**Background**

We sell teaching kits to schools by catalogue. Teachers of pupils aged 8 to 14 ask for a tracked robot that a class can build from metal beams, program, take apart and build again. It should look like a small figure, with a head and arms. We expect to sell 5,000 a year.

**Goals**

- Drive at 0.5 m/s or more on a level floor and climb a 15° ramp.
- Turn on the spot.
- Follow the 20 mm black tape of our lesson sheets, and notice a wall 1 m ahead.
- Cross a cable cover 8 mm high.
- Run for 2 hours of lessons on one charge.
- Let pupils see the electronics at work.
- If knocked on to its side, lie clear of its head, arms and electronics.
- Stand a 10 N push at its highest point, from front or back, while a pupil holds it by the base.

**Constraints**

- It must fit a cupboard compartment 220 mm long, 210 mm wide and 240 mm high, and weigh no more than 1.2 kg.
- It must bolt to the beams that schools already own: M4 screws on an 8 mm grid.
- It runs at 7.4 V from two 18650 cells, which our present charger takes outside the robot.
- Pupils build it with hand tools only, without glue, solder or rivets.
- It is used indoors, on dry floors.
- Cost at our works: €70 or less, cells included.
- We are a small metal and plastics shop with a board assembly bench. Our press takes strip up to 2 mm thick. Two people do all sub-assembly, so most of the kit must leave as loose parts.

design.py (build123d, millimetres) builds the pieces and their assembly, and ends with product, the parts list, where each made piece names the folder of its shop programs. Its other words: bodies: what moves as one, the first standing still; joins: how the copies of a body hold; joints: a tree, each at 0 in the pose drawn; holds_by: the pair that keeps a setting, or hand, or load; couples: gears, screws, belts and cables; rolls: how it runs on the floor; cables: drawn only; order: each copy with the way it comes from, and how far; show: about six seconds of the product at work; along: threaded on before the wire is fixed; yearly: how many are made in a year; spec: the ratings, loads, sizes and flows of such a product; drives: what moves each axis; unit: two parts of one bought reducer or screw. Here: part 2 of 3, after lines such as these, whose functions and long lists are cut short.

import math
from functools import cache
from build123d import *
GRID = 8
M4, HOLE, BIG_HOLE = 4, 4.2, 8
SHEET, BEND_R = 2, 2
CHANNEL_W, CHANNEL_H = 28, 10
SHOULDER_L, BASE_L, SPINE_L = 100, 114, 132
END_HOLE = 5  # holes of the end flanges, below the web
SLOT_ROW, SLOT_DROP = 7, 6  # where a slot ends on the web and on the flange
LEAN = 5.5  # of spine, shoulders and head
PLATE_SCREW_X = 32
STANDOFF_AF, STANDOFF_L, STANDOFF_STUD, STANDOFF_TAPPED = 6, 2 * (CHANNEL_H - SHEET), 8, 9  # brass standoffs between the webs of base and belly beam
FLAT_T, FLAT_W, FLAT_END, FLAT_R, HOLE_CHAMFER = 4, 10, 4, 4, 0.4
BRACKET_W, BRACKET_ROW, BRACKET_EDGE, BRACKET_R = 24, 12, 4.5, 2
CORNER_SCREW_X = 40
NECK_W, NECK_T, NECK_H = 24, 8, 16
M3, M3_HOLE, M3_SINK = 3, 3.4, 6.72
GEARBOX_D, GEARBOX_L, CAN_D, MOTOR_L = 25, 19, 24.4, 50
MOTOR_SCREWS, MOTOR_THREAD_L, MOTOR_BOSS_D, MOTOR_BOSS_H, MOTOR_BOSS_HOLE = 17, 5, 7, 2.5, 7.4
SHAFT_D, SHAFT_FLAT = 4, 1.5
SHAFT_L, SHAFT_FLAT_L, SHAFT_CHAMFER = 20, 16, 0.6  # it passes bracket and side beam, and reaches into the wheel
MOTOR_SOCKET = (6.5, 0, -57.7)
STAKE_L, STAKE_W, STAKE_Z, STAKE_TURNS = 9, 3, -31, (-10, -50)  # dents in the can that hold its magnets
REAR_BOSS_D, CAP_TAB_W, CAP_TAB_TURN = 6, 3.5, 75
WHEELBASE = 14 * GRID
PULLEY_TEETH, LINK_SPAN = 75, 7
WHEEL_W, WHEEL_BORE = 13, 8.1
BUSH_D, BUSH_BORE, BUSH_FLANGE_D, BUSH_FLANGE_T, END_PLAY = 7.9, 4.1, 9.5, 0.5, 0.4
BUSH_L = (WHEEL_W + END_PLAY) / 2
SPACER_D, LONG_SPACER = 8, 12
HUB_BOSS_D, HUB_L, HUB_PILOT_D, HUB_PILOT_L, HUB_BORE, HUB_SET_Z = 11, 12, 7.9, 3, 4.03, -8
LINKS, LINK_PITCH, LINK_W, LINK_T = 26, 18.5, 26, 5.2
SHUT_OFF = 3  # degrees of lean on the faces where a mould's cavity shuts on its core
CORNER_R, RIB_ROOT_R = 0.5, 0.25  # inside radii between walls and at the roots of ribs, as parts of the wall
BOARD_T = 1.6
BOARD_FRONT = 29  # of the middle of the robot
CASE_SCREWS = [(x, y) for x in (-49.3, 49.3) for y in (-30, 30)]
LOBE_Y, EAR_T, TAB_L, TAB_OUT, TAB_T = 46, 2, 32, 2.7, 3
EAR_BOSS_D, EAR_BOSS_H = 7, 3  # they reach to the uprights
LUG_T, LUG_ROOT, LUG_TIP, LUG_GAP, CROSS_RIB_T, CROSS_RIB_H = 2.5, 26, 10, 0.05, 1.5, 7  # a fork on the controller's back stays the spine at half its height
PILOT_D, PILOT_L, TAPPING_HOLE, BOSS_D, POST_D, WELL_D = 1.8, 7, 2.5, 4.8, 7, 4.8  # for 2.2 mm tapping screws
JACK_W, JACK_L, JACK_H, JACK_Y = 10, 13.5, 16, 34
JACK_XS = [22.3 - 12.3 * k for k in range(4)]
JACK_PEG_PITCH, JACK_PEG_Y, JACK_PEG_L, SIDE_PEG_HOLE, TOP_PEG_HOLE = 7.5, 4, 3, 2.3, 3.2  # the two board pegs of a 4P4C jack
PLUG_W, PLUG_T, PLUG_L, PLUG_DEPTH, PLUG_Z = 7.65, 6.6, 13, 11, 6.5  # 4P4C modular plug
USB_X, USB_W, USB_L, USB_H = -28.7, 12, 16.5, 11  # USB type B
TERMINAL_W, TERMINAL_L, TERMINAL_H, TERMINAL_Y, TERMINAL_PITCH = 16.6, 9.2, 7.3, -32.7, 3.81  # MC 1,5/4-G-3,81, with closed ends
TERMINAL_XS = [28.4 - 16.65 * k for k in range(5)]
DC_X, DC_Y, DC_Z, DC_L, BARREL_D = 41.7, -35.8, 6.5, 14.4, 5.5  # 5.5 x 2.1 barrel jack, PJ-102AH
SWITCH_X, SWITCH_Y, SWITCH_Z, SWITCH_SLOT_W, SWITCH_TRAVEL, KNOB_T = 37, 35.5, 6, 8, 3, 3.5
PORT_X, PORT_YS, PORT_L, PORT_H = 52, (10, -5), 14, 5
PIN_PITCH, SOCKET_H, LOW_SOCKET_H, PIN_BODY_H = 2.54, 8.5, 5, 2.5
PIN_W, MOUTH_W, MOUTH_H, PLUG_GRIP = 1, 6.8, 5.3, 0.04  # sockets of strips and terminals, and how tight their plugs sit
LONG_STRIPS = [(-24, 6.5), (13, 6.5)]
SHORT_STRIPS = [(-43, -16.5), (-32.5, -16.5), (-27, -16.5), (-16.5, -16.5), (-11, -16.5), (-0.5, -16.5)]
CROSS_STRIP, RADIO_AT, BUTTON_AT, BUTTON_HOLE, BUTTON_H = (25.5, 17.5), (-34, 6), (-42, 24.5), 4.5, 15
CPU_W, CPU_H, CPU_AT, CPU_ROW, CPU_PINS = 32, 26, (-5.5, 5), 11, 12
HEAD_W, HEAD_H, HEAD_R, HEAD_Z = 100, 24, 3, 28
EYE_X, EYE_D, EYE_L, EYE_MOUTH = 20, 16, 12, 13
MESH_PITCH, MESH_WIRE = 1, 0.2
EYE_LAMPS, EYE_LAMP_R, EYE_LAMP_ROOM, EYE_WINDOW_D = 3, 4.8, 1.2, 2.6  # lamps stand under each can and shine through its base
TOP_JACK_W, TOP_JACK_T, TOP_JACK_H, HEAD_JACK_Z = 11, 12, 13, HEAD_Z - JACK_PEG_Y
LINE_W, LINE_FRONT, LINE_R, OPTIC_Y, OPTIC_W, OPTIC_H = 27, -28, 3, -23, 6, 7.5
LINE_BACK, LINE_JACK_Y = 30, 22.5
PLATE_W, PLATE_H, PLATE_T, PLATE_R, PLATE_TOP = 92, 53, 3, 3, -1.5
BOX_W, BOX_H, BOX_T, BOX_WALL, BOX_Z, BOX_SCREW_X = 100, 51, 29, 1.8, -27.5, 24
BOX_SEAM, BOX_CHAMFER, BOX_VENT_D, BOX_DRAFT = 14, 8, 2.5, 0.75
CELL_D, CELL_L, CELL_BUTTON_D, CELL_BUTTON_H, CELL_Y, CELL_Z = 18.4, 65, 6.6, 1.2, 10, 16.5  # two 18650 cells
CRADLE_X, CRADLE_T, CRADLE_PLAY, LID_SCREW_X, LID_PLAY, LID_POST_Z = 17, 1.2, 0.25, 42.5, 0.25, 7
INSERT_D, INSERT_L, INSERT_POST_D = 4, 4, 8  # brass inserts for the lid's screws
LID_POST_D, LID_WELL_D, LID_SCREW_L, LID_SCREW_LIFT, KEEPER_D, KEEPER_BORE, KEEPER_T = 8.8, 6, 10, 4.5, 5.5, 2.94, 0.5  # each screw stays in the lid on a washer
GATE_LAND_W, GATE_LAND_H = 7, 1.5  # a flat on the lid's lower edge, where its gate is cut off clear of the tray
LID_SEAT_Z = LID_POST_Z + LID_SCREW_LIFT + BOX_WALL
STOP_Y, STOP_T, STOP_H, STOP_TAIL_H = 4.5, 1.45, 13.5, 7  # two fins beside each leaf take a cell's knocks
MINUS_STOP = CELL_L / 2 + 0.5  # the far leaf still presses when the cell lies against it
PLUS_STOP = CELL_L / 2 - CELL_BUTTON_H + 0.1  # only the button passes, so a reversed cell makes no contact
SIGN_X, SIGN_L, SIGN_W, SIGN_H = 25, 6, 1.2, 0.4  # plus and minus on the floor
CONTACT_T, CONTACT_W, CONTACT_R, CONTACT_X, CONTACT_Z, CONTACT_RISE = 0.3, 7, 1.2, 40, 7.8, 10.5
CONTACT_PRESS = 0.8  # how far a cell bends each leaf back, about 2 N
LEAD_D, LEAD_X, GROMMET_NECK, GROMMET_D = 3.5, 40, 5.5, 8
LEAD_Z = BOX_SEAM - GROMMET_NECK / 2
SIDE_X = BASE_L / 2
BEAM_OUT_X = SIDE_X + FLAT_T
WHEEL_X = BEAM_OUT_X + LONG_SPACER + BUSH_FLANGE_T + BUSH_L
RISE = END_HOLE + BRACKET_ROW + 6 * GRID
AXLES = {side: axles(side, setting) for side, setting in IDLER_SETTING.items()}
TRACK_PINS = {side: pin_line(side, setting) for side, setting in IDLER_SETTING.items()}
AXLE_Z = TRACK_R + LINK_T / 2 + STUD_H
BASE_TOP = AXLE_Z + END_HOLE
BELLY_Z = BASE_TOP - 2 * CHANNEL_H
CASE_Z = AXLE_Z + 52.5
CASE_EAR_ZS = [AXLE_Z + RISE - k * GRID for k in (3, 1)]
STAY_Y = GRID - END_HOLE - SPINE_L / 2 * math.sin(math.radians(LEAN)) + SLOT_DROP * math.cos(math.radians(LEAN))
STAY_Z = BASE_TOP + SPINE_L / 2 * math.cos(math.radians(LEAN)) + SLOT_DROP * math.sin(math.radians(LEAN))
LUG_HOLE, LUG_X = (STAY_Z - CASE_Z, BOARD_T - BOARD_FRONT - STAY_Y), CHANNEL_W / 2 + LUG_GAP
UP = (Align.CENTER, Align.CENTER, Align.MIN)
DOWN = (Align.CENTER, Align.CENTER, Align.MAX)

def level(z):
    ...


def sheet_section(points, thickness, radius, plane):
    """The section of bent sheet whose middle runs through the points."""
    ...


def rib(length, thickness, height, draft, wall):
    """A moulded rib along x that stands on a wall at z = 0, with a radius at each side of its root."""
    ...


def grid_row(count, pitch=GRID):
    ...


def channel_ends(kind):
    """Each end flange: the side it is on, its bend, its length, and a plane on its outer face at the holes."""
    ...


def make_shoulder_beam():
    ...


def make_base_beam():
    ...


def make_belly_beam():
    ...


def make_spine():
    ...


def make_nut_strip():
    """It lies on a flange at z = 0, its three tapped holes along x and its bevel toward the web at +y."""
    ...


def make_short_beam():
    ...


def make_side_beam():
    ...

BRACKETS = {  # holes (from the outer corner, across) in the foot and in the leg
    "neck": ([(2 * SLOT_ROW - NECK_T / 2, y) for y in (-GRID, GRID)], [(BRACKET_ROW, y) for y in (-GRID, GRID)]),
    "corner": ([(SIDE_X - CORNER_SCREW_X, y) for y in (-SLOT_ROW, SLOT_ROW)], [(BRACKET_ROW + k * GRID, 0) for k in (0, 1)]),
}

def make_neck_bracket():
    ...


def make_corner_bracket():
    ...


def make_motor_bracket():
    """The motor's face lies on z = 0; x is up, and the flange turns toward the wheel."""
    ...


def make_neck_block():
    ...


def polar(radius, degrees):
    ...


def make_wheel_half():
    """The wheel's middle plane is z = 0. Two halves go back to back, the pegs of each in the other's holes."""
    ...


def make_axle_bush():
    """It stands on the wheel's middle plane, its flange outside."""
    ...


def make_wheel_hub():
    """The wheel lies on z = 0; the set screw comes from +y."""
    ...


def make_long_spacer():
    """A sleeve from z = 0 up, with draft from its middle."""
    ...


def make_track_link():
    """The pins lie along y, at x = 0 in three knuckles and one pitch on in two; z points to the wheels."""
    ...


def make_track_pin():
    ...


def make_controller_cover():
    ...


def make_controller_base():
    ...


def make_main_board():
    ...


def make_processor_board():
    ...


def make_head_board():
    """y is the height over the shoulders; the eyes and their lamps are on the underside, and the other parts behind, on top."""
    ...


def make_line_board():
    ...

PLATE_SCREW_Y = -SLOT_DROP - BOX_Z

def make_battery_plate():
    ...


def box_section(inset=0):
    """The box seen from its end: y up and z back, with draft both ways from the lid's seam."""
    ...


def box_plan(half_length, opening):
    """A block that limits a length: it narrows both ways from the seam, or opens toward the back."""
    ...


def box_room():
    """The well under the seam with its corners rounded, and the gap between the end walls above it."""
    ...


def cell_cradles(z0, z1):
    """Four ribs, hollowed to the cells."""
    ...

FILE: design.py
def cradle_roots(shell, z):
    return shell.edges().filter_by_position(Axis.Z, z - 0.01, z + 0.01).filter_by(lambda e: abs(abs(e.center().X) - CRADLE_X) < CRADLE_T)


CONTACTS = [(x, y) for x in (-CONTACT_X, CONTACT_X) for y in (-CELL_Y, CELL_Y)]
PLUS_ENDS = [(x, y) for x, y in CONTACTS if x * y > 0]
LID_SCREWS = [(-LID_SCREW_X, 0), (LID_SCREW_X, 0)]
BOX_VENT_Z = BOX_SEAM


def cell_stop(face):
    """Two gussets about a cell's axis, from its end at x = face to the wall."""
    wall, lean = (BOX_W - BOX_WALL) / 2, (STOP_H - BOX_WALL) * math.tan(math.radians(BOX_DRAFT))
    with BuildPart(mode=Mode.PRIVATE) as fins:
        with Locations(level(BOX_WALL)), GridLocations(0, 2 * STOP_Y, 1, 2):
            add(rib(BOX_W, STOP_T, STOP_H, 0.6, BOX_WALL))
        with BuildSketch(Plane.XZ):
            Polygon((face - lean, BOX_WALL), (face, STOP_H - 0.8), (face + 0.8, STOP_H), (wall, STOP_TAIL_H), (wall, BOX_WALL), align=None)
        extrude(amount=CELL_D, both=True, mode=Mode.INTERSECT)
    return fins.part


def head_notches():  # room for the heads of the plate's screws
    with BuildPart(mode=Mode.PRIVATE) as notches:
        with BuildSketch(), Locations(*[(x, PLATE_SCREW_Y + 2) for x in (-PLATE_SCREW_X, PLATE_SCREW_X)]):
            Rectangle(9, 12)
        extrude(amount=3, taper=SHUT_OFF)
    return notches.part


def lead_notch():
    """A round seat for the grommet, whose sides open toward the seam."""
    x, z = polar(GROMMET_NECK / 2, -SHUT_OFF)
    top = x + (GROMMET_NECK - z) * math.tan(math.radians(SHUT_OFF))
    with BuildPart(mode=Mode.PRIVATE) as notch:
        with BuildSketch(Plane.XZ.offset(BOX_H / 2)), Locations((-LEAD_X, LEAD_Z)):
            Circle(GROMMET_NECK / 2)
            Polygon((-x, z), (x, z), (top, GROMMET_NECK), (-top, GROMMET_NECK), align=None)
        extrude(amount=2 * BOX_WALL, both=True)
    return notch.part


def make_battery_tray():
    with BuildPart() as tray:
        extrude(box_section(), BOX_W, both=True)
        add(box_plan(BOX_W / 2, False), mode=Mode.INTERSECT)
        add(box_room(), mode=Mode.SUBTRACT)
        add(cell_cradles(BOX_WALL, CELL_Z - 6))
        fillet(cradle_roots(tray, BOX_WALL), RIB_ROOT_R * BOX_WALL)
        for x, y in CONTACTS:
            plus = (x, y) in PLUS_ENDS
            add(Pos(0, y) * Rot(0, 0, 180 * (x < 0)) * cell_stop(PLUS_STOP if plus else MINUS_STOP))
            with Locations((math.copysign(SIGN_X, x), y, BOX_WALL)):
                for turn in (0, 90) if plus else (90,):
                    Box(SIGN_L, SIGN_W, SIGN_H, rotation=(0, 0, turn), align=UP)
        with Locations(level(CONTACT_Z)), Locations(*CONTACTS):
            Cone(BOSS_D / 2 + 0.2, BOSS_D / 2 + 0.1, CONTACT_Z - BOX_WALL, align=DOWN)
            Cone(PILOT_D / 2 - 0.08, PILOT_D / 2, CONTACT_Z - 1, align=DOWN, mode=Mode.SUBTRACT)
        with Locations(level(LID_POST_Z)), Locations(*LID_SCREWS):
            Cone(INSERT_POST_D / 2 + 0.1, INSERT_POST_D / 2, LID_POST_Z - BOX_WALL, align=DOWN)
            Cylinder(INSERT_D / 2, LID_POST_Z - BOX_WALL, align=DOWN, mode=Mode.SUBTRACT)
        with GridLocations(2 * BOX_SCREW_X, 0, 2, 1):
            Cylinder(HOLE / 2, BOX_WALL, align=UP, mode=Mode.SUBTRACT)
        add([head_notches(), lead_notch()], mode=Mode.SUBTRACT)
        with Locations(Plane.YZ), Locations((0, BOX_VENT_Z)):
            Cylinder(BOX_VENT_D / 2, BOX_W + 1, mode=Mode.SUBTRACT)
    return tray.part


def lid_room():
    with BuildPart(mode=Mode.PRIVATE) as room:
        extrude(box_section(BOX_WALL), BOX_W, both=True)
        fillet(room.edges().filter_by(Axis.X).group_by(Axis.Z)[-1], CORNER_R * BOX_WALL)
    return room.part


def make_battery_lid():
    with BuildPart() as lid:
        extrude(box_section(), BOX_W / 2, both=True)
        add(lid_room(), mode=Mode.SUBTRACT)
        add(box_plan(BOX_W / 2 - BOX_WALL - LID_PLAY, False), mode=Mode.INTERSECT)
        split(bisect_by=level(BOX_SEAM), keep=Keep.TOP)
        with Locations((0, -BOX_H / 2, BOX_SEAM)):
            Box(GATE_LAND_W, BOX_WALL / 2, GATE_LAND_H, align=(Align.CENTER, Align.MIN, Align.MIN))
        add(cell_cradles(BOX_T - BOX_WALL, CELL_Z + 6))
        fillet(cradle_roots(lid, BOX_T - BOX_WALL), RIB_ROOT_R * BOX_WALL)
        with Locations(level(LID_POST_Z)), Locations(*LID_SCREWS):
            Cone(LID_POST_D / 2, LID_POST_D / 2 + 0.3, BOX_T - LID_POST_Z, align=UP)
            Cylinder(M3_HOLE / 2, BOX_T, align=UP, mode=Mode.SUBTRACT)
            Cone(LID_WELL_D / 2 + 0.06, LID_WELL_D / 2, LID_SCREW_LIFT, align=UP, mode=Mode.SUBTRACT)
        with Locations(level(LID_SEAT_Z)), Locations(*LID_SCREWS):
            Cone(LID_WELL_D / 2, LID_WELL_D / 2 + 0.2, BOX_T - LID_SEAT_Z, align=UP, mode=Mode.SUBTRACT)
    return lid.part


def contact_path():
    """The middle of the free strip, about its screw: foot, leaf, crest on the cell's end, lead-in."""
    crest = (CELL_L / 2 - CONTACT_PRESS - CONTACT_X, CONTACT_RISE)
    return [(3, CONTACT_T / 2), (-4.5, CONTACT_T / 2), crest, (crest[0] + 1.8, crest[1] + 3.5)]


def make_cell_contact():
    with BuildPart() as contact:
        extrude(sheet_section(contact_path(), CONTACT_T, CONTACT_R, Plane.XZ), CONTACT_W / 2, both=True)
        Cylinder(TAPPING_HOLE / 2, CONTACT_T, align=UP, mode=Mode.SUBTRACT)
    return contact.part


# ---------------------------------------------------------------- bought parts

def hexagon(height):
    """An M4 head or nut, chamfered at both faces."""
    with BuildPart(mode=Mode.PRIVATE) as head:
        with BuildSketch():
            RegularPolygon(3.5, 6, major_radius=False)
        extrude(amount=height)
        with BuildSketch(Plane.XZ):
            Polygon((0, 0), (3.45, 0), (4.1, 0.5), (4.1, height - 0.5), (3.45, height), (0, height), align=None)
        revolve(axis=Axis.Z, mode=Mode.INTERSECT)
    return head.part


def key_socket(across, top, depth):
    with BuildPart(mode=Mode.PRIVATE) as socket:
        with BuildSketch(level(top)):
            RegularPolygon(across / 2, 6, major_radius=False)
        extrude(amount=-depth)
    return socket.part


@cache
def make_screw(length):
    """M4, hexagon head with a key socket."""
    with BuildPart() as screw:
        Cylinder(M4 / 2, length, align=DOWN)
        chamfer(screw.edges().sort_by(Axis.Z)[0], 0.45)
        add(hexagon(2.8))
        add(key_socket(2.5, 2.8, 1.8), mode=Mode.SUBTRACT)
    return screw.part


@cache
def make_nut():
    with BuildPart() as nut:
        add(hexagon(3.2))
        Hole(M4 / 2)
    return nut.part


def make_lock_nut():
    with BuildPart() as nut:
        add(hexagon(3.2))
        with Locations(level(3.2)):
            Cone(3.3, 2.8, 1.8, align=UP)
        Hole(M4 / 2)
    return nut.part


def standoff_body():
    """Its corners lie along the channels, and its lower end is chamfered clear of their bends."""
    r = STANDOFF_AF / 2
    with BuildPart(mode=Mode.PRIVATE) as body:
        with BuildSketch():
            RegularPolygon(r, 6, major_radius=False)
        extrude(amount=STANDOFF_L)
        with BuildSketch(Plane.XZ):
            Polygon((0, 0), (r - 0.4, 0), (r + 0.6, 1), (r + 0.6, STANDOFF_L - 0.2), (r + 0.2, STANDOFF_L), (0, STANDOFF_L), align=None)
        revolve(axis=Axis.Z, mode=Mode.INTERSECT)
    return body.part


def make_frame_standoff():
    with BuildPart() as standoff:
        add(standoff_body())
        Hole(M4 / 2)
    return standoff.part


def make_spine_standoff():  # its stud clamps the spine's foot on the base beam, metal on metal
    with BuildPart() as standoff:
        add(standoff_body())
        Cylinder(M4 / 2, STANDOFF_TAPPED, align=UP, mode=Mode.SUBTRACT)
        with Locations(level(STANDOFF_L)):
            Cylinder(M4 / 2, STANDOFF_STUD, align=UP)
        chamfer(standoff.edges().sort_by(Axis.Z)[-1], 0.45)
    return standoff.part


def make_motor_screw():
    with BuildPart() as screw:
        Cylinder(M3 / 2, 6, align=DOWN)
        Cone(M3 / 2, M3_SINK / 2, (M3_SINK - M3) / 2, align=DOWN)
        add(key_socket(2, 0, 1.2), mode=Mode.SUBTRACT)
    return screw.part


SET_SCREW_L = 4


def make_set_screw():
    with BuildPart() as screw:
        Cylinder(M3 / 2, SET_SCREW_L, align=DOWN)
        chamfer(screw.edges().sort_by(Axis.Z)[0], 0.35)
        add(key_socket(1.5, 0, 1.5), mode=Mode.SUBTRACT)
    return screw.part


@cache
def make_tapping_screw(length):
    with BuildPart() as screw:
        with BuildSketch(Plane.XZ):
            Polygon((0, -length), (0.2, -length), (1.1, 1.76 - length), (1.1, 0), (2.1, 0), (2.1, 1.06), (1.4, 1.83), (0, 1.83), align=None)
        revolve(axis=Axis.Z)
        with Locations(level(1.83)):
            for turn in (0, 90):
                Box(2.2, 0.5, 1, rotation=(0, 0, turn), align=DOWN, mode=Mode.SUBTRACT)
    return screw.part


def make_lid_screw():
    with BuildPart() as screw:
        with BuildSketch(Plane.XZ):
            Polygon((0, -LID_SCREW_L), (1.15, -LID_SCREW_L), (M3 / 2, 0.35 - LID_SCREW_L), (M3 / 2, 0), (2.8, 0), (2.8, 1.1), (1.6, 2.4), (0, 2.4), align=None)
        revolve(axis=Axis.Z)
        with Locations(level(2.4)):
            for turn in (0, 90):
                Box(3, 0.7, 1.4, rotation=(0, 0, turn), align=DOWN, mode=Mode.SUBTRACT)
    return screw.part


def make_lid_insert():
    with BuildPart() as insert:
        Cylinder(INSERT_D / 2, INSERT_L, align=DOWN)
        Hole(M3 / 2)
    return insert.part


def make_lid_washer():
    with BuildPart() as washer:
        Cylinder(KEEPER_D / 2, KEEPER_T, align=UP)
        Hole(KEEPER_BORE / 2)
    return washer.part


def make_gearmotor_case():
    """Gearbox with its idle gears, and can with its magnets; the face is z = 0."""
    with BuildPart() as case:
        Cylinder(GEARBOX_D / 2, GEARBOX_L, align=DOWN)
        Cylinder(CAN_D / 2, MOTOR_L, align=DOWN)
        Cylinder(MOTOR_BOSS_D / 2, MOTOR_BOSS_H, align=UP)
        with Locations(level(-MOTOR_L)):
            Cylinder(REAR_BOSS_D / 2, BOARD_T + 0.4, align=DOWN)
            with PolarLocations(CAN_D / 2 - 1, 2, CAP_TAB_TURN):
                Box(1.4, CAP_TAB_W, BOARD_T, align=DOWN)
        for turn in STAKE_TURNS:
            with BuildSketch(Plane((*polar(CAN_D / 2, turn), STAKE_Z), (0, 0, 1), (*polar(1, turn), 0))):
                SlotOverall(STAKE_L, STAKE_W)
            extrude(amount=-0.6, mode=Mode.SUBTRACT)
        with PolarLocations(CAN_D / 2, 4, STAKE_TURNS[1]):  # vents behind the gearbox, and notches where the can is staked over its end cap
            with Locations((0, 0, -GEARBOX_L - 2.2)):
                Box(2, 2.5, 1.2, mode=Mode.SUBTRACT)
            with Locations((0, 0, -MOTOR_L)):
                Box(1.6, 3, 1.2, align=UP, mode=Mode.SUBTRACT)
        for z in (-4, 4 - GEARBOX_L, -GEARBOX_L - 0.4, 2 - MOTOR_L):  # seams of face plate, sleeve, gearbox and end cap
            with BuildSketch(level(z)):
                Circle(GEARBOX_D)
                Circle(CAN_D / 2 - 0.2, mode=Mode.SUBTRACT)
            extrude(amount=0.4, mode=Mode.SUBTRACT)
        for z, length, d in ((-2.5, 14.5, 23), (-GEARBOX_L - 1, 27, 17), (-42, 5, 22.4)):
            with Locations(level(z)):
                Cylinder(d / 2, length, align=DOWN, mode=Mode.SUBTRACT)
        for turn, z, wheel, pinion in ((90, -16.5, 9.6, 3.6), (160, -13, 9.6, 3.6), (270, -9, 9.6, 3.6)):  # compound gears on their pins
            with Locations(Rot(0, 0, turn) * Pos(7, 0, 0)):
                Cylinder(0.75, GEARBOX_L, align=DOWN)
                with Locations(level(z)):
                    Cylinder(wheel / 2 - 0.4, 1.5, align=UP)
                    Cylinder(pinion / 2, 3.3, align=UP)
        with GridLocations(MOTOR_SCREWS, 0, 2, 1):
            Cylinder(2.4, MOTOR_THREAD_L + 1, align=DOWN)
            Cylinder(M3 / 2, MOTOR_THREAD_L, align=DOWN, mode=Mode.SUBTRACT)
        Cylinder(SHAFT_D / 2 + 0.03, 6, mode=Mode.SUBTRACT)
        with Locations(level(-GEARBOX_L + 3)):
            Cylinder(1.03, MOTOR_L, align=DOWN, mode=Mode.SUBTRACT)
    return case.part


def make_gearmotor_back():
    """The round suppression board, with the solder on its back."""
    with BuildPart() as back:
        with Locations(level(-MOTOR_L)):
            Cylinder(CAN_D / 2 - 0.2, BOARD_T, align=DOWN)
            Cylinder(REAR_BOSS_D / 2 + 0.1, BOARD_T, align=DOWN, mode=Mode.SUBTRACT)
            with PolarLocations(CAN_D / 2 - 0.7, 2, CAP_TAB_TURN):
                Box(2.2, CAP_TAB_W + 0.2, BOARD_T, align=DOWN, mode=Mode.SUBTRACT)
        with Locations(level(-MOTOR_L - BOARD_T)):  # solder on the motor's two tags, and on the capacitors' legs
            with PolarLocations(8.5, 2, -40):
                Cone(0.8, 1.6, 1.2, align=DOWN)
            with Locations(polar(9, -140), polar(5, -110), polar(5, 110), polar(9, 175)):
                Cone(0.5, 1.1, 0.8, align=DOWN)
    return back.part


def make_gearmotor_socket():
    with BuildPart() as socket, Locations((MOTOR_SOCKET[0], 0, -MOTOR_L - BOARD_T)):
        Box(6, 7.5, -MOTOR_SOCKET[2] - MOTOR_L - BOARD_T, align=DOWN)
    return socket.part


def make_gearmotor_rotor():
    with BuildPart() as rotor:
        for z, length, d in ((-12.8, 45, 2), (-12.8, 3.7, 4.2), (-22, 19, 16), (-42, 4, 5)):  # shaft, pinion, armature, commutator
            with Locations(level(z)):
                Cylinder(d / 2, length, align=DOWN)
    return rotor.part


def make_gearmotor_shaft():
    with BuildPart() as shaft:
        Cylinder(SHAFT_D / 2, SHAFT_L, align=UP)
        chamfer(shaft.edges().sort_by(Axis.Z)[-1], SHAFT_CHAMFER)
        Cylinder(SHAFT_D / 2, 12.5, align=DOWN)
        with Locations(level(-2.6)):  # the output gear
            Cylinder(5, 2.5, align=DOWN)
        with Locations((0, SHAFT_FLAT, SHAFT_L)):
            Box(SHAFT_D, SHAFT_D, SHAFT_FLAT_L, align=(Align.CENTER, Align.MIN, Align.MAX), mode=Mode.SUBTRACT)
    return shaft.part


def make_cell():
    with BuildPart() as cell:
        Cylinder(CELL_D / 2, CELL_L - CELL_BUTTON_H, align=UP)
        chamfer(cell.edges().filter_by(GeomType.CIRCLE), 0.4)
        Cylinder(CELL_BUTTON_D / 2, CELL_L, align=UP)
    return cell.part


def make_protection_module():
    with BuildPart() as module:
        Box(30, 8, 1, align=UP)
        with Locations(level(1)), GridLocations(8, 0, 3, 1):
            Box(4.5, 5, 1.4, align=UP)
    return module.part


def plug_room():
    """What a modular jack leaves free for its plug, which comes down z to z = 0 with its latch toward +y."""
    with BuildPart(mode=Mode.PRIVATE) as room:
        Box(PLUG_W + 0.1, PLUG_T + 0.1, PLUG_DEPTH, align=UP)
        with Locations((0, PLUG_T / 2)):
            Box(4.2, 1.6, PLUG_DEPTH, align=(Align.CENTER, Align.MIN, Align.MIN))
            Box(4.2, 2.2, PLUG_DEPTH - 2.4, align=(Align.CENTER, Align.MIN, Align.MIN))
    return room.part


SIDE_JACK_SEAT = Plane((0, -PLUG_DEPTH, PLUG_Z), (1, 0, 0), (0, 1, 0)).location * Rot(0, 0, 180)
TOP_JACK_SEAT = Pos(0, -1, TOP_JACK_H - PLUG_DEPTH)


def jack_pegs(y, hole):
    with BuildPart(mode=Mode.PRIVATE) as pegs, Locations((0, y)), GridLocations(JACK_PEG_PITCH, 0, 2, 1):
        Cone(hole / 2 - 0.25, hole / 2 - 0.05, JACK_PEG_L, align=DOWN)
        Box(0.6, hole, JACK_PEG_L, align=DOWN, mode=Mode.SUBTRACT)
    return pegs.part


def make_side_jack():
    """Its mouth is at y = 0."""
    with BuildPart() as jack:
        Box(JACK_W, JACK_L, JACK_H, align=(Align.CENTER, Align.MAX, Align.MIN))
        add(SIDE_JACK_SEAT * plug_room(), mode=Mode.SUBTRACT)
        add(jack_pegs(-JACK_PEG_Y, SIDE_PEG_HOLE))
    return jack.part


def make_top_jack():
    with BuildPart() as jack:
        Box(TOP_JACK_W, TOP_JACK_T, TOP_JACK_H, align=UP)
        add(TOP_JACK_SEAT * plug_room(), mode=Mode.SUBTRACT)
        add(jack_pegs(JACK_PEG_Y, TOP_PEG_HOLE))
    return jack.part


def make_modular_plug():
    side = PLUG_T / 2
    with BuildPart() as plug:
        Box(PLUG_W, PLUG_T, PLUG_L, align=UP)
        with BuildSketch(Plane.YZ):
            Polygon((side, 0.5), (side + 1.5, 2.5), (side + 1.5, 5.5), (side + 2.1, PLUG_DEPTH - 2.45), (side + 1.5, PLUG_DEPTH - 2.45), (side + 1.5, PLUG_L + 1), (side + 0.8, PLUG_L + 1), (side + 0.8, 2.8), (side, 2), align=None)
        extrude(amount=2, both=True)
    return plug.part


def make_usb_socket():
    with BuildPart() as socket:
        Box(USB_W, USB_L, USB_H, align=(Align.CENTER, Align.MAX, Align.MIN))
        with BuildSketch(Plane.XZ), Locations((0, USB_H / 2)):
            Rectangle(8.45, 7.78)
            Rectangle(5.6, 3.2, mode=Mode.SUBTRACT)
        extrude(amount=9, mode=Mode.SUBTRACT)
    return socket.part


def make_terminal_header():
    """Its mouths are at y = 0 and face -y."""
    with BuildPart() as header:
        Box(TERMINAL_W, TERMINAL_L, TERMINAL_H, align=(Align.CENTER, Align.MIN, Align.MIN))
        with Locations((0, 0, TERMINAL_H / 2)), GridLocations(2 * TERMINAL_PITCH, 0, 2, 1):
            Box(MOUTH_W, 7, MOUTH_H, align=(Align.CENTER, Align.MIN, Align.CENTER), mode=Mode.SUBTRACT)
    return header.part


TERMINAL_PLUG_L, TERMINAL_PLUG_H, TERMINAL_SCREW_D, TERMINAL_SCREW_SEAT = 8.5, 10, 2.7, 2
TERMINAL_THREAD_D, TERMINAL_THREAD_L = 2, 3


def make_terminal_plug():
    with BuildPart() as plug:
        Box(2 * TERMINAL_PITCH - 0.1, TERMINAL_PLUG_L, TERMINAL_PLUG_H, align=(Align.CENTER, Align.MAX, Align.MIN))
        with Locations((0, 0, TERMINAL_H / 2)):
            Box(MOUTH_W + PLUG_GRIP, 6.5, MOUTH_H + PLUG_GRIP, align=(Align.CENTER, Align.MIN, Align.CENTER))
        with Locations((0, 0, TERMINAL_H + 0.1)):
            Box(1.6, 4, 1, align=(Align.CENTER, Align.MIN, Align.MIN))
        with Locations((0, -TERMINAL_PLUG_L / 2, TERMINAL_PLUG_H)), GridLocations(TERMINAL_PITCH, 0, 2, 1):
            CounterBoreHole(TERMINAL_THREAD_D / 2, TERMINAL_SCREW_D / 2 + 0.1, TERMINAL_SCREW_SEAT, TERMINAL_PLUG_H - TERMINAL_H / 2)
        with Locations((0, -TERMINAL_PLUG_L, TERMINAL_H / 2)), GridLocations(TERMINAL_PITCH, 0, 2, 1):
            Box(2.4, 5, 2.6, align=(Align.CENTER, Align.MIN, Align.CENTER), mode=Mode.SUBTRACT)
    return plug.part


def make_terminal_screw():
    with BuildPart() as screw:
        Cylinder(TERMINAL_THREAD_D / 2, TERMINAL_THREAD_L, align=DOWN)
        Cylinder(TERMINAL_SCREW_D / 2, TERMINAL_SCREW_SEAT - 0.4, align=UP)
        with Locations(level(TERMINAL_SCREW_SEAT)):
            Box(0.5, TERMINAL_SCREW_D, 1, align=DOWN, mode=Mode.SUBTRACT)
    return screw.part


def make_barrel_jack():
    with BuildPart() as jack:
        Box(9, DC_L, 11, align=(Align.CENTER, Align.MIN, Align.MIN))
        with Locations(Plane((0, 0, DC_Z), z_dir=(0, 1, 0))):
            Cylinder(BARREL_D / 2, 9, align=UP, mode=Mode.SUBTRACT)
    return jack.part


BARREL_PLUG_DROP, BARREL_PLUG_TAIL = 11, 17

def make_barrel_plug():
    """An angled plug: the barrel points along y from the jack's mouth, and the lead leaves toward -x."""
    with BuildPart() as plug:
        with Locations(Plane((0, -3.5, 0), z_dir=(0, 1, 0))):
            Cylinder(BARREL_D / 2, 12.5, align=UP)
            Cylinder(5, BARREL_PLUG_DROP, align=DOWN)
        fillet(plug.edges().sort_by(Axis.Y)[0], 1.5)
        with Locations(Plane((0, -BARREL_PLUG_DROP, 0), z_dir=(-1, 0, 0))):
            Cone(2.9, 2.4, BARREL_PLUG_TAIL, align=UP)
    return plug.part


def make_slide_switch():
    with BuildPart() as switch:
        Box(12, 6.5, SWITCH_Z + 3, align=(Align.CENTER, Align.MAX, Align.MIN))
    return switch.part


def make_switch_knob():
    with BuildPart() as knob, Locations((-SWITCH_TRAVEL / 2, 0, SWITCH_Z)):
        Box(4, 6, KNOB_T, align=(Align.CENTER, Align.MIN, Align.CENTER))
    return knob.part


def make_pin_port():
    with BuildPart() as port:
        Box(7, PORT_L, PORT_H, align=(Align.MAX, Align.CENTER, Align.MIN))
        with Locations((0, 0, PORT_H / 2)), GridLocations(0, PIN_PITCH, 1, 5):
            Box(5, PIN_W, PIN_W, align=(Align.MAX, Align.CENTER, Align.CENTER), mode=Mode.SUBTRACT)
    return port.part


@cache
def make_socket_strip(ways, height=SOCKET_H):
    with BuildPart() as strip:
        Box(PIN_PITCH, ways * PIN_PITCH, height, align=UP)
        with Locations(level(height)), GridLocations(0, PIN_PITCH, 1, ways):
            Box(PIN_W, PIN_W, min(6, height - 1), align=DOWN, mode=Mode.SUBTRACT)
    return strip.part


def make_pin_strip():
    """Its pins point down from z = 0."""
    with BuildPart() as strip:
        Box(PIN_PITCH, CPU_PINS * PIN_PITCH, PIN_BODY_H, align=UP)
        with GridLocations(0, PIN_PITCH, 1, CPU_PINS):
            Box(PIN_W + PLUG_GRIP, PIN_W + PLUG_GRIP, 3.5, align=DOWN)
    return strip.part


def make_push_button():
    with BuildPart() as button:
        Box(6, 6, 3.5, align=UP)
        Cone(1.75, 1.5, BUTTON_H, align=UP)
    return button.part


def make_lead_grommet():
    """It is moulded on the battery's lead. The box's wall lies in its groove, from z = 0 inward."""
    neck, rim, lead, groove = GROMMET_NECK / 2 - 0.05, GROMMET_D / 2, LEAD_D / 2, BOX_WALL + 1
    with BuildPart() as grommet:
        with BuildSketch(Plane.XZ):
            Polygon((lead, 7), (lead + 0.6, 7), (neck, 1.5), (rim, 1.5), (rim, 0), (neck, 0), (neck, -groove), (rim, -groove), (rim, -groove - 1.5), (lead, -groove - 1.5), align=None)
        revolve(axis=Axis.Z)
    return grommet.part


def make_radio_module():
    """Its pins point down from z = 0; the board and its can reach out toward -x."""
    with BuildPart() as radio:
        with GridLocations(0, PIN_PITCH, 1, 5):
            Box(PIN_W + PLUG_GRIP, PIN_W + PLUG_GRIP, 5, align=DOWN)
        with Locations((2, 0, 0)):
            Box(17, 21, 1, align=(Align.MAX, Align.CENTER, Align.MIN))
        with Locations((-7.5, 0, 1)):
            Box(11, 17, 2, align=UP)
    return radio.part


def make_transducer():
    """An open can: its base stands clear of the lamps and has a window over each, its cone sits on a post, and gauze closes its mouth."""
    r, mouth, floor = EYE_D / 2, EYE_MOUTH / 2, EYE_LAMP_ROOM + 1.5
    with BuildPart() as can:
        with BuildSketch(Plane.XZ):
            Polygon((0, EYE_LAMP_ROOM), (r - 0.7, EYE_LAMP_ROOM), (r - 0.7, 0), (r, 0), (r, EYE_L - 0.4), (r - 0.4, EYE_L), (mouth, EYE_L), (mouth, floor),
                    (2.5, floor), (2.5, EYE_L - 5), (3.5, EYE_L - 2.5), (0, EYE_L - 4.5), align=None)
        revolve(axis=Axis.Z)
        with PolarLocations(EYE_LAMP_R, EYE_LAMPS, -90):
            Cylinder(EYE_WINDOW_D / 2, floor, align=UP, mode=Mode.SUBTRACT)
        with BuildSketch(level(EYE_L - 1)):
            for turn in (45, 135):
                with Locations(Rot(0, 0, turn)), GridLocations(MESH_PITCH, 0, round(EYE_MOUTH / MESH_PITCH) - 1, 1):
                    Rectangle(MESH_WIRE, EYE_D)
            Circle(mouth + 0.5, mode=Mode.INTERSECT)
        extrude(amount=MESH_WIRE)
    return can.part


def make_optical_head():
    with BuildPart() as head:
        Box(OPTIC_W, OPTIC_W, OPTIC_H, align=UP)
        with Locations(level(OPTIC_H)), GridLocations(0, 3, 1, 2):
            Cylinder(1.1, 1, align=DOWN, mode=Mode.SUBTRACT)
    return head.part


# ---------------------------------------------------------------- where things stand

def facing(origin, z_dir, x_dir):
    return Plane(origin, x_dir, z_dir).location


def outward(side, x, y, z):
    """z points out of that side of the robot, and x points up."""
    return facing((side * x, y, z), (side, 0, 0), (0, 0, 1))


SIDES = (-1, 1)
FLIP, FLATS_UP = Rot(180, 0, 0), Rot(0, 0, 90)
SPINE_FOOT = Pos(0, GRID - END_HOLE, BASE_TOP) * Rot(LEAN, 0, 0)
TORSO = SPINE_FOOT * Pos(0, END_HOLE - SLOT_ROW, SPINE_L + SHEET)
BASE = Pos(0, 0, BASE_TOP)
SPINE = SPINE_FOOT * facing((0, 0, SPINE_L / 2), (0, -1, 0), (0, 0, 1))
NECK_Y = -SLOT_ROW
HEAD = TORSO * facing((0, NECK_Y - NECK_T / 2 - BOARD_T, 0), (0, 1, 0), (-1, 0, 0))
BOX = TORSO * facing((0, CHANNEL_W / 2 + PLATE_T, BOX_Z), (0, 1, 0), (-1, 0, 0))
CASE = facing((0, BOARD_T - BOARD_FRONT, CASE_Z), (0, -1, 0), (1, 0, 0))
MAIN = CASE * Pos(0, 0, BOARD_T)
LINE = Pos(0, 0, BELLY_Z - BOARD_T)
MOTORS = [outward(side, SIDE_X - SHEET, side * WHEELBASE / 2, AXLE_Z) for side in SIDES]


def wheel_place(side, axle, turn):
    """A wheel's middle, turned about as far as asked, so that a groove of its pulley takes the middle rib of the link that wraps it most."""
    y, z = AXLES[side][axle]
    mids = [((a[0] + b[0]) / 2 - y, (a[1] + b[1]) / 2 - z) for a, b in zip(TRACK_PINS[side], TRACK_PINS[side][1:])]
    out = (y, z - RISE / 3)
    dy, dz = max(mids, key=lambda m: (m[0] * out[0] + m[1] * out[1]))
    groove, step = math.degrees(math.atan2(-side * dy, dz)), 360 / PULLEY_TEETH
    return outward(side, WHEEL_X, y, AXLE_Z + z) * Rot(0, 0, groove + step * round((turn - groove) / step))


DRIVES = [wheel_place(-1, 0, -20), wheel_place(1, 1, 0)]
IDLER_AXLES = [(-1, 1), (-1, 2), (1, 0), (1, 2)]
IDLERS = [wheel_place(side, axle, 0) for side, axle in IDLER_AXLES]
STUBS = [outward(side, BEAM_OUT_X, AXLES[side][axle][0], AXLE_Z + AXLES[side][axle][1]) for side, axle in IDLER_AXLES]
HUBS = [at * Pos(0, 0, -WHEEL_W / 2) for at in DRIVES]
LINK_PLACES = [
    facing((side * WHEEL_X, a[0], AXLE_Z + a[1]), (0, a[1] - b[1], b[0] - a[0]), (0, b[0] - a[0], b[1] - a[1]))
    for side in SIDES for a, b in zip(TRACK_PINS[side], TRACK_PINS[side][1:])
]
PIN_PLACES = [outward(side, WHEEL_X + LINK_W / 2, y, AXLE_Z + z) for side in SIDES for y, z in TRACK_PINS[side][:LINKS]]
UPRIGHT_SCREWS = [outward(side, BEAM_OUT_X, 0, BASE_TOP + z) for side in SIDES for z, _ in BRACKETS["corner"][1]]
CASE_EAR_SCREWS = [outward(side, BEAM_OUT_X, 0, z) for side in SIDES for z in CASE_EAR_ZS]
STAY_SCREW = outward(1, LUG_X + LUG_T, STAY_Y, STAY_Z)
CORNER_SCREWS = [Pos(side * CORNER_SCREW_X, y, BASE_TOP + SHEET) for side in SIDES for y in (-SLOT_ROW, SLOT_ROW)]
HEAD_SCREWS = [HEAD * Pos(x, BRACKET_ROW, 0) * FLIP for x in (-GRID, GRID)]
BOX_SCREWS = [BOX * Pos(x, 0, BOX_WALL) for x in (-BOX_SCREW_X, BOX_SCREW_X)]
CONTACT_PLACES = [BOX * Pos(x, y, CONTACT_Z) * Rot(0, 0, 180 * (x < 0)) for x, y in CONTACTS]
JACKS = [MAIN * Pos(x, JACK_Y, 0) for x in JACK_XS]
TOP_JACKS = [HEAD * Pos(0, HEAD_JACK_Z, BOARD_T), LINE * Pos(0, LINE_JACK_Y, BOARD_T)]
PLUGS = [at * SIDE_JACK_SEAT for at in JACKS[:2]] + [at * TOP_JACK_SEAT for at in TOP_JACKS]
TERMINAL_PLUGS = [MAIN * Pos(TERMINAL_XS[0] + x, TERMINAL_Y, 0) for x in (-TERMINAL_PITCH, TERMINAL_PITCH)]
BARREL_PLUG = MAIN * Pos(DC_X, DC_Y, DC_Z)
CPU_SOCKETS = [MAIN * Pos(*CPU_AT) * Pos(0, y) * Rot(0, 0, 90) for y in (-CPU_ROW, CPU_ROW)]
GROMMET = BOX * facing((-LEAD_X, -BOX_H / 2, LEAD_Z), (0, -1, 0), (1, 0, 0))
NUT_STRIPS = [
    *[beam * face.location * Pos(0, 0, -SHEET) * Rot(0, 180, 90 * (1 - side)) for beam, kind in ((BASE, "base"), (SPINE, "spine"), (TORSO, "shoulder")) for side, _, _, face in channel_ends(kind)],
    *[TORSO * facing((x, CHANNEL_W / 2 - SHEET, -SLOT_DROP), (0, -1, 0), (1, 0, 0)) for x in (-PLATE_SCREW_X, PLATE_SCREW_X)],
]


def nut_under(screw, grip):
    return screw * Pos(0, 0, -grip) * FLIP


if __name__ == "__main__":
    short_beam, side_beam, corner_bracket, motor_bracket = make_short_beam(), make_side_beam(), make_corner_bracket(), make_motor_bracket()
    wheel_half, axle_bush, wheel_hub, track_link, track_pin = make_wheel_half(), make_axle_bush(), make_wheel_hub(), make_track_link(), make_track_pin()
    long_spacer, cell_contact, nut, nut_strip = make_long_spacer(), make_cell_contact(), make_nut(), make_nut_strip()
    assembly = Compound(children=[
        BASE * make_base_beam(),  # Base beam-1
        Pos(0, 0, BELLY_Z) * FLIP * make_belly_beam(),  # Belly beam-1
        SPINE * make_spine(),  # Spine-1
        TORSO * make_shoulder_beam(),  # Shoulder beam-1
        *[at * nut_strip for at in NUT_STRIPS],  # Nut strip
        *[outward(side, SIDE_X, 0, AXLE_Z) * Rot(0, 0, 90) * side_beam for side in SIDES],  # Side beam
        *[outward(side, SIDE_X, 0, AXLE_Z + RISE - GRID) * short_beam for side in SIDES],  # Short beam
        *[TORSO * outward(side, SHOULDER_L / 2, -5 * GRID, -END_HOLE) * Rot(0, 0, 90) * short_beam for side in SIDES],  # Short beam
        *[facing((side * SIDE_X, 0, BASE_TOP), (0, 0, 1), (-side, 0, 0)) * corner_bracket for side in SIDES],  # Corner bracket
        *[at * motor_bracket for at in MOTORS],  # Motor bracket
        TORSO * Pos(0, NECK_Y, 0) * make_neck_block(),  # Neck block-1
        TORSO * Pos(0, NECK_Y + NECK_T / 2, 0) * Rot(0, 0, 90) * make_neck_bracket(),  # Neck bracket-1
        *[at * make_gearmotor_case() for at in MOTORS],  # Gearmotor case
        *[at * make_gearmotor_back() for at in MOTORS],  # Gearmotor back
        *[at * make_gearmotor_socket() for at in MOTORS],  # Gearmotor socket
        *[at * make_gearmotor_rotor() for at in MOTORS],  # Gearmotor rotor
        *[at * Pos(0, 0, SIDE_X - SHEET - WHEEL_X) * make_gearmotor_shaft() for at in DRIVES],  # Gearmotor shaft
        *[at * wheel_hub for at in HUBS],  # Wheel hub
        *[at * turn * wheel_half for at in DRIVES + IDLERS for turn in (Pos(), FLIP)],  # Wheel half
        *[at * turn * axle_bush for at in IDLERS for turn in (Pos(), FLIP)],  # Axle bush
        *[at * long_spacer for at in STUBS],  # Long spacer
        *[at * track_link for at in LINK_PLACES],  # Track link
        *[at * track_pin for at in PIN_PLACES],  # Track pin
        CASE * make_controller_base(),  # Controller base-1
        CASE * make_controller_cover(),  # Controller cover-1
        CASE * make_main_board(),  # Main board-1
        MAIN * Pos(*CPU_AT, LOW_SOCKET_H + PIN_BODY_H) * make_processor_board(),  # Processor board-1
        *[at * Pos(0, 0, LOW_SOCKET_H) * make_pin_strip() for at in CPU_SOCKETS],  # Pin strip
        *[at * make_socket_strip(CPU_PINS, LOW_SOCKET_H) for at in CPU_SOCKETS],  # Low socket strip
        MAIN * Pos(*BUTTON_AT) * make_push_button(),  # Push button-1
        *[at * make_side_jack() for at in JACKS],  # Side jack
        MAIN * Pos(USB_X, JACK_Y) * make_usb_socket(),  # USB socket-1
        *[MAIN * Pos(x, TERMINAL_Y) * make_terminal_header() for x in TERMINAL_XS],  # Terminal header
        MAIN * Pos(DC_X, DC_Y) * make_barrel_jack(),  # Barrel jack-1
        MAIN * Pos(SWITCH_X, SWITCH_Y) * make_slide_switch(),  # Power switch-1
        MAIN * Pos(SWITCH_X, SWITCH_Y) * make_switch_knob(),  # Switch knob-1
        *[MAIN * Pos(PORT_X, y) * make_pin_port() for y in PORT_YS],  # Pin port
        *[MAIN * Pos(*at) * make_socket_strip(8) for at in LONG_STRIPS],  # Long socket strip
        *[MAIN * Pos(*at) * make_socket_strip(5) for at in [RADIO_AT, *SHORT_STRIPS]],  # Short socket strip
        MAIN * Pos(*CROSS_STRIP) * Rot(0, 0, 90) * make_socket_strip(5),  # Short socket strip-8
        MAIN * Pos(*RADIO_AT, SOCKET_H) * make_radio_module(),  # Radio module-1
        HEAD * make_head_board(),  # Head board-1
        *[HEAD * Pos(x, HEAD_Z) * FLIP * make_transducer() for x in (-EYE_X, EYE_X)],  # Transducer
        LINE * make_line_board(),  # Line board-1
        *[LINE * Pos(x, OPTIC_Y) * FLIP * make_optical_head() for x in (-GRID, GRID)],  # Optical head
        *[at * make_top_jack() for at in TOP_JACKS],  # Top jack
        *[at * make_modular_plug() for at in PLUGS],  # Modular plug
        *[at * make_terminal_plug() for at in TERMINAL_PLUGS],  # Terminal plug
        *[at * Pos(x, -TERMINAL_PLUG_L / 2, TERMINAL_PLUG_H - TERMINAL_SCREW_SEAT) * make_terminal_screw() for at in TERMINAL_PLUGS for x in grid_row(2, TERMINAL_PITCH)],  # Terminal screw
        BARREL_PLUG * make_barrel_plug(),  # Barrel plug-1
        BOX * Pos(0, 0, -PLATE_T) * make_battery_plate(),  # Battery plate-1
        BOX * make_battery_tray(),  # Battery tray-1
        BOX * make_battery_lid(),  # Battery lid-1
        *[at * cell_contact for at in CONTACT_PLACES],  # Cell contact
        *[BOX * facing((-way * CELL_L / 2, way * CELL_Y, CELL_Z), (way, 0, 0), (0, 1, 0)) * make_cell() for way in SIDES],  # Cell
        BOX * Pos(0, 0, BOX_WALL) * make_protection_module(),  # Protection module-1
        GROMMET * make_lead_grommet(),  # Lead grommet-1
        *[at * make_screw(8) for at in CORNER_SCREWS],  # Corner screw
        *[nut_under(at, 2 * SHEET) * nut for at in CORNER_SCREWS],  # Corner nut
        *[outward(side, BEAM_OUT_X, y, AXLE_Z) * FLATS_UP * make_screw(10) for side in SIDES for y in (-GRID, GRID)],  # Side screw
        *[at * Pos(x, 0, SHEET) * make_motor_screw() for at in MOTORS for x in grid_row(2, MOTOR_SCREWS)],  # Motor screw
        *[at * Pos(0, y, SHEET + FLAT_T) * make_screw(8) for at in MOTORS for y in grid_row(2, 4 * GRID)],  # Bracket screw
        *[Pos(x, -GRID, BASE_TOP) * make_screw(25) for x in (-GRID, GRID)],  # Frame screw
        *[Pos(x, -GRID, BELLY_Z + SHEET) * make_frame_standoff() for x in (-GRID, GRID)],  # Frame standoff
        *[Pos(x, GRID, BELLY_Z + SHEET) * make_spine_standoff() for x in (-GRID, GRID)],  # Spine standoff
        *[LINE * Pos(x, GRID) * FLIP * make_screw(10) for x in (-GRID, GRID)],  # Foot screw
        *[LINE * Pos(x, -GRID) * FLIP * nut for x in (-GRID, GRID)],  # Frame nut
        *[at * FLATS_UP * make_screw(10) for at in UPRIGHT_SCREWS],  # Upright screw
        *[nut_under(at, FLAT_T + SHEET) * FLATS_UP * nut for at in UPRIGHT_SCREWS],  # Upright nut
        *[at * make_screw(14) for at in CASE_EAR_SCREWS],  # Case screw
        *[nut_under(at, FLAT_T + EAR_BOSS_H + EAR_T) * FLATS_UP * nut for at in CASE_EAR_SCREWS],  # Case nut
        STAY_SCREW * make_screw(40),  # Stay screw-1
        nut_under(STAY_SCREW, 2 * (LUG_X + LUG_T)) * make_lock_nut(),  # Stay nut-1
        *[CASE * Pos(x, y, -2) * FLIP * make_tapping_screw(9.5) for x, y in CASE_SCREWS],  # Cover screw
        *[at * facing((0, SHAFT_FLAT + SET_SCREW_L, HUB_SET_Z), (0, 1, 0), (1, 0, 0)) * make_set_screw() for at in HUBS],  # Set screw
        *[at * Pos(x, 0, WHEEL_W / 2) * make_screw(20) for at in DRIVES for x in (-GRID, GRID)],  # Wheel screw
        *[at * Pos(0, 0, LONG_SPACER + 2 * (BUSH_L + BUSH_FLANGE_T)) * make_screw(38) for at in STUBS],  # Axle screw
        *[nut_under(at, FLAT_T) * FLATS_UP * make_lock_nut() for at in STUBS],  # Axle nut
        *[TORSO * Pos(x, NECK_Y, -SHEET) * FLIP * make_screw(10) for x in (-GRID, GRID)],  # Neck screw
        *[TORSO * Pos(x, SLOT_ROW, SHEET) * make_screw(10) for x in (-GRID, GRID)],  # Spine screw
        *[at * make_screw(16) for at in HEAD_SCREWS],  # Head screw
        *[nut_under(at, BOARD_T + NECK_T + SHEET) * nut for at in HEAD_SCREWS],  # Head nut
        *[TORSO * outward(side, SHOULDER_L / 2 + FLAT_T, y, -END_HOLE) * make_screw(10) for side in SIDES for y in (-GRID, GRID)],  # Arm screw
        *[BOX * Pos(x, PLATE_SCREW_Y) * make_screw(10) for x in (-PLATE_SCREW_X, PLATE_SCREW_X)],  # Plate screw
        *[at * make_screw(12) for at in BOX_SCREWS],  # Box screw
        *[nut_under(at, BOX_WALL + PLATE_T) * nut for at in BOX_SCREWS],  # Box nut
        *[at * Pos(0, 0, CONTACT_T) * make_tapping_screw(6.5) for at in CONTACT_PLACES],  # Contact screw
        *[BOX * Pos(*at, LID_POST_Z) * make_lid_insert() for at in LID_SCREWS],  # Lid insert
        *[BOX * Pos(*at, LID_SEAT_Z) * make_lid_screw() for at in LID_SCREWS],  # Lid screw
        *[BOX * Pos(*at, LID_POST_Z) * make_lid_washer() for at in LID_SCREWS],  # Lid washer
    ])


# ---------------------------------------------------------------- the product

def some(piece, *numbers):
    return [f"{piece}-{n}" for n in numbers]


def run(piece, first, last):
    return some(piece, *range(first, last + 1))


def spot(frame, *xyz):
    return [round(v, 2) for v in (frame * Pos(*xyz)).position]


def way(frame, *xyz):
    return [round(v, 5) for v in (frame * Pos(*xyz)).position - frame.position]


def put(copies, frame=Pos(), toward=(0, 0, 1), travel=30):
    """A step of the assembly: the copies come from that direction of the frame."""
    return {"put": [copies] if isinstance(copies, str) else copies, "from": way(frame, *toward), "travel": travel}


def group(name, first, *steps):
    return {"group": name, "steps": [{"put": [first] if isinstance(first, str) else first}, *steps]}


def cable(d, finish, *points):
    return {"d": d, "finish": finish, "through": [["frame", list(at), list(heading)] for at, heading in points]}


def made(folder, material, finish, **more):
    return {"folder": folder, "material": material, "finish": finish, **more}


def bought(name, finish, material, grams, **more):
    return {"bought": name, "finish": finish, "material": material, "grams": grams, **more}


def thread(male, d, pitch, start, end, x=0, y=0):
    return {"male": male, "d": d, "pitch": pitch, "from": [x, y, start], "to": [x, y, end]}


ORANGE, BRIGHT_ORANGE, AMBER = "#e8741c anodised aluminium", "#ff5420 plastic", "#f58a2a plastic"
BELOW = (0, 0, -1)
GEARMOTOR = "25 mm DC motor 7.4 V 3 W with spur gearbox 34:1, 188 rpm, stall 2.2 A 0.35 N m, shaft 4 x 20"
TERMINAL_PLUG = "screw terminal plug, 2 ways at 3.81 mm, 8 A"
SWITCH = "slide switch 6 A 28 V"
SCREWS = {"Corner": 8, "Side": 10, "Bracket": 8, "Frame": 25, "Foot": 10, "Upright": 10, "Case": 14, "Stay": 40, "Wheel": 20, "Axle": 38, "Neck": 10, "Spine": 10, "Head": 16, "Arm": 10, "Plate": 10, "Box": 12}
WHEELS = ["right drive", "left drive", "right rear idler", "right top idler", "left front idler", "left top idler"]
TRACKS = some("Track link", 1, LINKS + 1)
ROTORS = ["right rotor", "left rotor"]
HEADERS = run("Terminal header", 1, 5)
SOCKETS = [*run("Side jack", 1, 4), "USB socket-1", "Barrel jack-1", "Power switch-1", "Push button-1", *run("Pin port", 1, 2), *run("Long socket strip", 1, 2), *run("Short socket strip", 1, 8), *run("Low socket strip", 1, 2)]


def pair(piece, k):
    return some(piece, 2 * k + 1, 2 * k + 2)


def side_steps(k):
    """Side beam and motor of one side."""
    motor, n = MOTORS[k], k + 1
    return [
        put(f"Nut strip-{n}", toward=BELOW), put(f"Side beam-{n}", motor), put(pair("Side screw", k), motor),
        group(f"motor {n}", [f"Gearmotor {part}-{n}" for part in ("case", "back", "socket", "rotor", "shaft")], put(f"Motor bracket-{n}", motor), put(pair("Motor screw", k), motor)),
        {"put": [f"@motor {n}"], "path": [way(motor, 0, 0, -25), way(motor, -60, 0, 0)]}, put(pair("Bracket screw", k), motor),
    ]


def upright_steps(use, k):
    """Screws through an upright, each with its nut. The lower one is tightened first, while a spanner has room."""
    return [step for screw, nut in zip(pair(f"{use} screw", k), pair(f"{use} nut", k)) for step in (put(screw, MOTORS[k]), put(nut, MOTORS[k], BELOW, 12))]


def wheel_steps(k):
    at = (DRIVES + IDLERS)[k]
    outer, inner = pair("Wheel half", k)
    wheel = [outer, put(inner, at, BELOW)]
    if k < 2:
        return [put(f"Wheel hub-{k + 1}", at), put(f"Set screw-{k + 1}", at, (0, 1, 0), 12), group(WHEELS[k], *wheel), put(f"@{WHEELS[k]}", at), put(pair("Wheel screw", k), at)]
    n, (outer_bush, inner_bush) = k - 1, pair("Axle bush", k - 2)
    return [group(WHEELS[k], *wheel, put(outer_bush, at), put(inner_bush, at, BELOW), put(f"Axle screw-{n}", at, travel=45), put(f"Long spacer-{n}", at, BELOW)), put(f"@{WHEELS[k]}", at), put(f"Axle nut-{n}", at, BELOW, 12)]


def track_steps(k):
    first = k * LINKS
    return [*[put(f"Track link-{n + 1}", LINK_PLACES[n], BELOW, 20) for n in range(first, first + LINKS)], put(run("Track pin", first + 1, first + LINKS), MOTORS[k])]


def motor_lead(plug, k, points):
    """A black and a white wire, side by side from a terminal plug to a motor's socket."""
    for finish, shift in (("black plastic", -1), ("white plastic", 1)):
        start = (spot(TERMINAL_PLUGS[plug], shift * TERMINAL_PITCH / 2, 2 - TERMINAL_PLUG_L, TERMINAL_H / 2), (0, 0, -1))
        end = (spot(MOTORS[k], MOTOR_SOCKET[0], shift, MOTOR_SOCKET[2]), way(MOTORS[k], 0, 0, 1))
        yield cable(1.6, finish, start, *[((x + 0.6 * shift, y - 0.5 * shift, z + 0.4 * shift), heading) for (x, y, z), heading in points], end)


def box_wire(finish, *points):
    return cable(1.4, finish, *[(spot(BOX, *at), way(BOX, *heading)) for at, heading in points])


product = {
    "name": "Tracked metal-beam robot kit",
    "yearly": 5000,
    "pieces": {
        "Base beam": made("base_beam", "aluminium 5052-H32", ORANGE),
        "Belly beam": made("belly_beam", "aluminium 5052-H32", ORANGE),
        "Spine": made("spine", "aluminium 5052-H32", ORANGE),
        "Shoulder beam": made("shoulder_beam", "aluminium 5052-H32", ORANGE),
        "Side beam": made("side_beam", "aluminium 6063-T6", ORANGE),
        "Short beam": made("short_beam", "aluminium 6063-T6", ORANGE),
        "Corner bracket": made("corner_bracket", "aluminium 5052-H32", ORANGE),
        "Motor bracket": made("motor_bracket", "aluminium 5052-H32", ORANGE),
        "Neck block": made("neck_block", "aluminium 6063-T6", ORANGE),
        "Neck bracket": made("neck_bracket", "aluminium 5052-H32", ORANGE),
        "Nut strip": made("nut_strip", "mild steel S235", "zinc steel"),
        "Wheel hub": made("wheel_hub", "aluminium 6061-T6", "aluminium"),
        "Wheel half": made("wheel_half", "acetal (POM)", BRIGHT_ORANGE),
        "Axle bush": made("axle_bush", "brass C360", "brass"),
        "Long spacer": made("long_spacer", "PA6", "#eee4d0 plastic"),
        "Track link": made("track_link", "TPU", "#222222 rubber"),
        "Track pin": made("track_pin", "cold-heading steel C10C", "nickel"),
        "Controller base": made("controller_base", "ABS", "black plastic"),
        "Controller cover": made("controller_cover", "PC", "clear"),
        "Main board": made("main_board", "FR4", "black plastic"),
        "Processor board": made("processor_board", "FR4", "black plastic"),
        "Head board": made("head_board", "FR4", "black plastic"),
        "Line board": made("line_board", "FR4", "black plastic"),
        "Battery plate": made("battery_plate", "acrylic", "clear"),
        "Battery tray": made("battery_tray", "ABS", "#f2622a plastic"),
        "Battery lid": made("battery_lid", "ABS", "#f2622a plastic"),
        "Cell contact": made("cell_contact", "phosphor bronze", "nickel", flexible=True),
        "Gearmotor case": bought(GEARMOTOR, "zinc steel", "steel", 60, threads=[thread(False, M3, 0.5, 0, -MOTOR_THREAD_L, x) for x in grid_row(2, MOTOR_SCREWS)]),
        "Gearmotor back": bought(GEARMOTOR, "black plastic", "FR4", 1.5),
        "Gearmotor socket": bought(GEARMOTOR, "#eee4d0 plastic", "PA6", 0.5),
        "Gearmotor rotor": bought(GEARMOTOR, "steel", "steel", 22),
        "Gearmotor shaft": bought(GEARMOTOR, "steel", "steel", 4),
        "Cell": {"bought": "CELL 18650", "grams": 45},
        "Protection module": bought("2S lithium protection module 8 A with thermistor", "green plastic", "FR4", 1),
        "Side jack": bought("modular jack 4P4C, side entry", AMBER, "PBT-GF30", 2),
        "Top jack": bought("modular jack 4P4C, top entry", "black plastic", "PBT-GF30", 1.6),
        "Modular plug": bought("modular plug 4P4C on its cable", "clear", "PC", 0.8),
        "USB socket": bought("USB type B socket", "nickel", "steel", 3.5),
        "Terminal header": bought("terminal header, 4 ways at 3.81 mm, 8 A", AMBER, "PA6", 1.3),
        "Terminal plug": bought(TERMINAL_PLUG, AMBER, "PA6", 1.5, threads=[thread(False, TERMINAL_THREAD_D, 0.4, TERMINAL_PLUG_H - TERMINAL_SCREW_SEAT, TERMINAL_H / 2, x, -TERMINAL_PLUG_L / 2) for x in grid_row(2, TERMINAL_PITCH)]),
        "Terminal screw": bought(TERMINAL_PLUG, "nickel", "steel", 0.13, threads=[thread(True, TERMINAL_THREAD_D, 0.4, 0, -TERMINAL_THREAD_L)]),
        "Barrel jack": bought("barrel jack 5.5 x 2.1, PJ-102AH, 5 A", "black plastic", "PBT-GF30", 1.6),
        "Barrel plug": bought("angled barrel plug 5.5 x 2.1 on its lead, 5 A", "black plastic", "PVC", 3.5),
        "Power switch": bought(SWITCH, "nickel", "steel", 1.5),
        "Switch knob": bought(SWITCH, "black plastic", "PA6", 0.1),
        "Pin port": bought("angled socket strip, 5 ways at 2.54 mm", AMBER, "PBT-GF30", 0.7),
        "Long socket strip": bought("socket strip, 8 ways at 2.54 mm", "#c0283a plastic", "PBT-GF30", 0.7),
        "Short socket strip": bought("socket strip, 5 ways at 2.54 mm", "#c0283a plastic", "PBT-GF30", 0.45),
        "Low socket strip": bought("low socket strip, 12 ways at 2.54 mm", "black plastic", "PBT-GF30", 0.7),
        "Push button": bought("tactile push button 6 x 6 x 15, 50 mA", "black plastic", "PA6", 0.4),
        "Lead grommet": bought("strain relief grommet, moulded on the 3.5 mm lead", "black plastic", "PVC", 0.3),
        "Pin strip": bought("pin strip, 12 ways at 2.54 mm", "black plastic", "PBT-GF30", 0.7),
        "Radio module": bought("Bluetooth 4.1 module 5 V 0.1 W", "#d8d4c0 paint", "FR4", 2),
        "Transducer": bought("open ultrasonic transducer 16 mm, 42 kHz, with light windows in its base", "aluminium", "aluminium", 2, inside="blackened steel"),
        "Optical head": bought("reflective infrared sensor 20 mA", "black plastic", "PC", 0.3),
        # The M4 screws have a 2.5 mm key socket in their ISO 4017 head, and the wheel, bracket, foot, spine, motor and set screws and the standoffs' studs a locking patch
        **{f"{use} screw": {"bought": f"ISO4017 M4x{length}", "finish": "nickel"} for use, length in SCREWS.items()},
        **{f"{use} nut": {"bought": "ISO4032 M4", "finish": "nickel"} for use in ("Corner", "Frame", "Upright", "Case", "Head", "Box")},
        **{f"{use} nut": {"bought": "ISO10511 M4", "finish": "nickel"} for use in ("Axle", "Stay")},
        "Frame standoff": bought("hexagon standoff M4 x 16, tapped through", "brass", "brass", 2.5, threads=[thread(False, M4, 0.7, 0, STANDOFF_L)]),
        "Spine standoff": bought("hexagon standoff M4 x 16 with a stud of 8", "brass", "brass", 4,
                                 threads=[thread(False, M4, 0.7, 0, STANDOFF_TAPPED), thread(True, M4, 0.7, STANDOFF_L, STANDOFF_L + STANDOFF_STUD)]),
        "Motor screw": {"bought": "ISO10642 M3x6"},
        "Set screw": {"bought": "ISO4026 M3x4"},
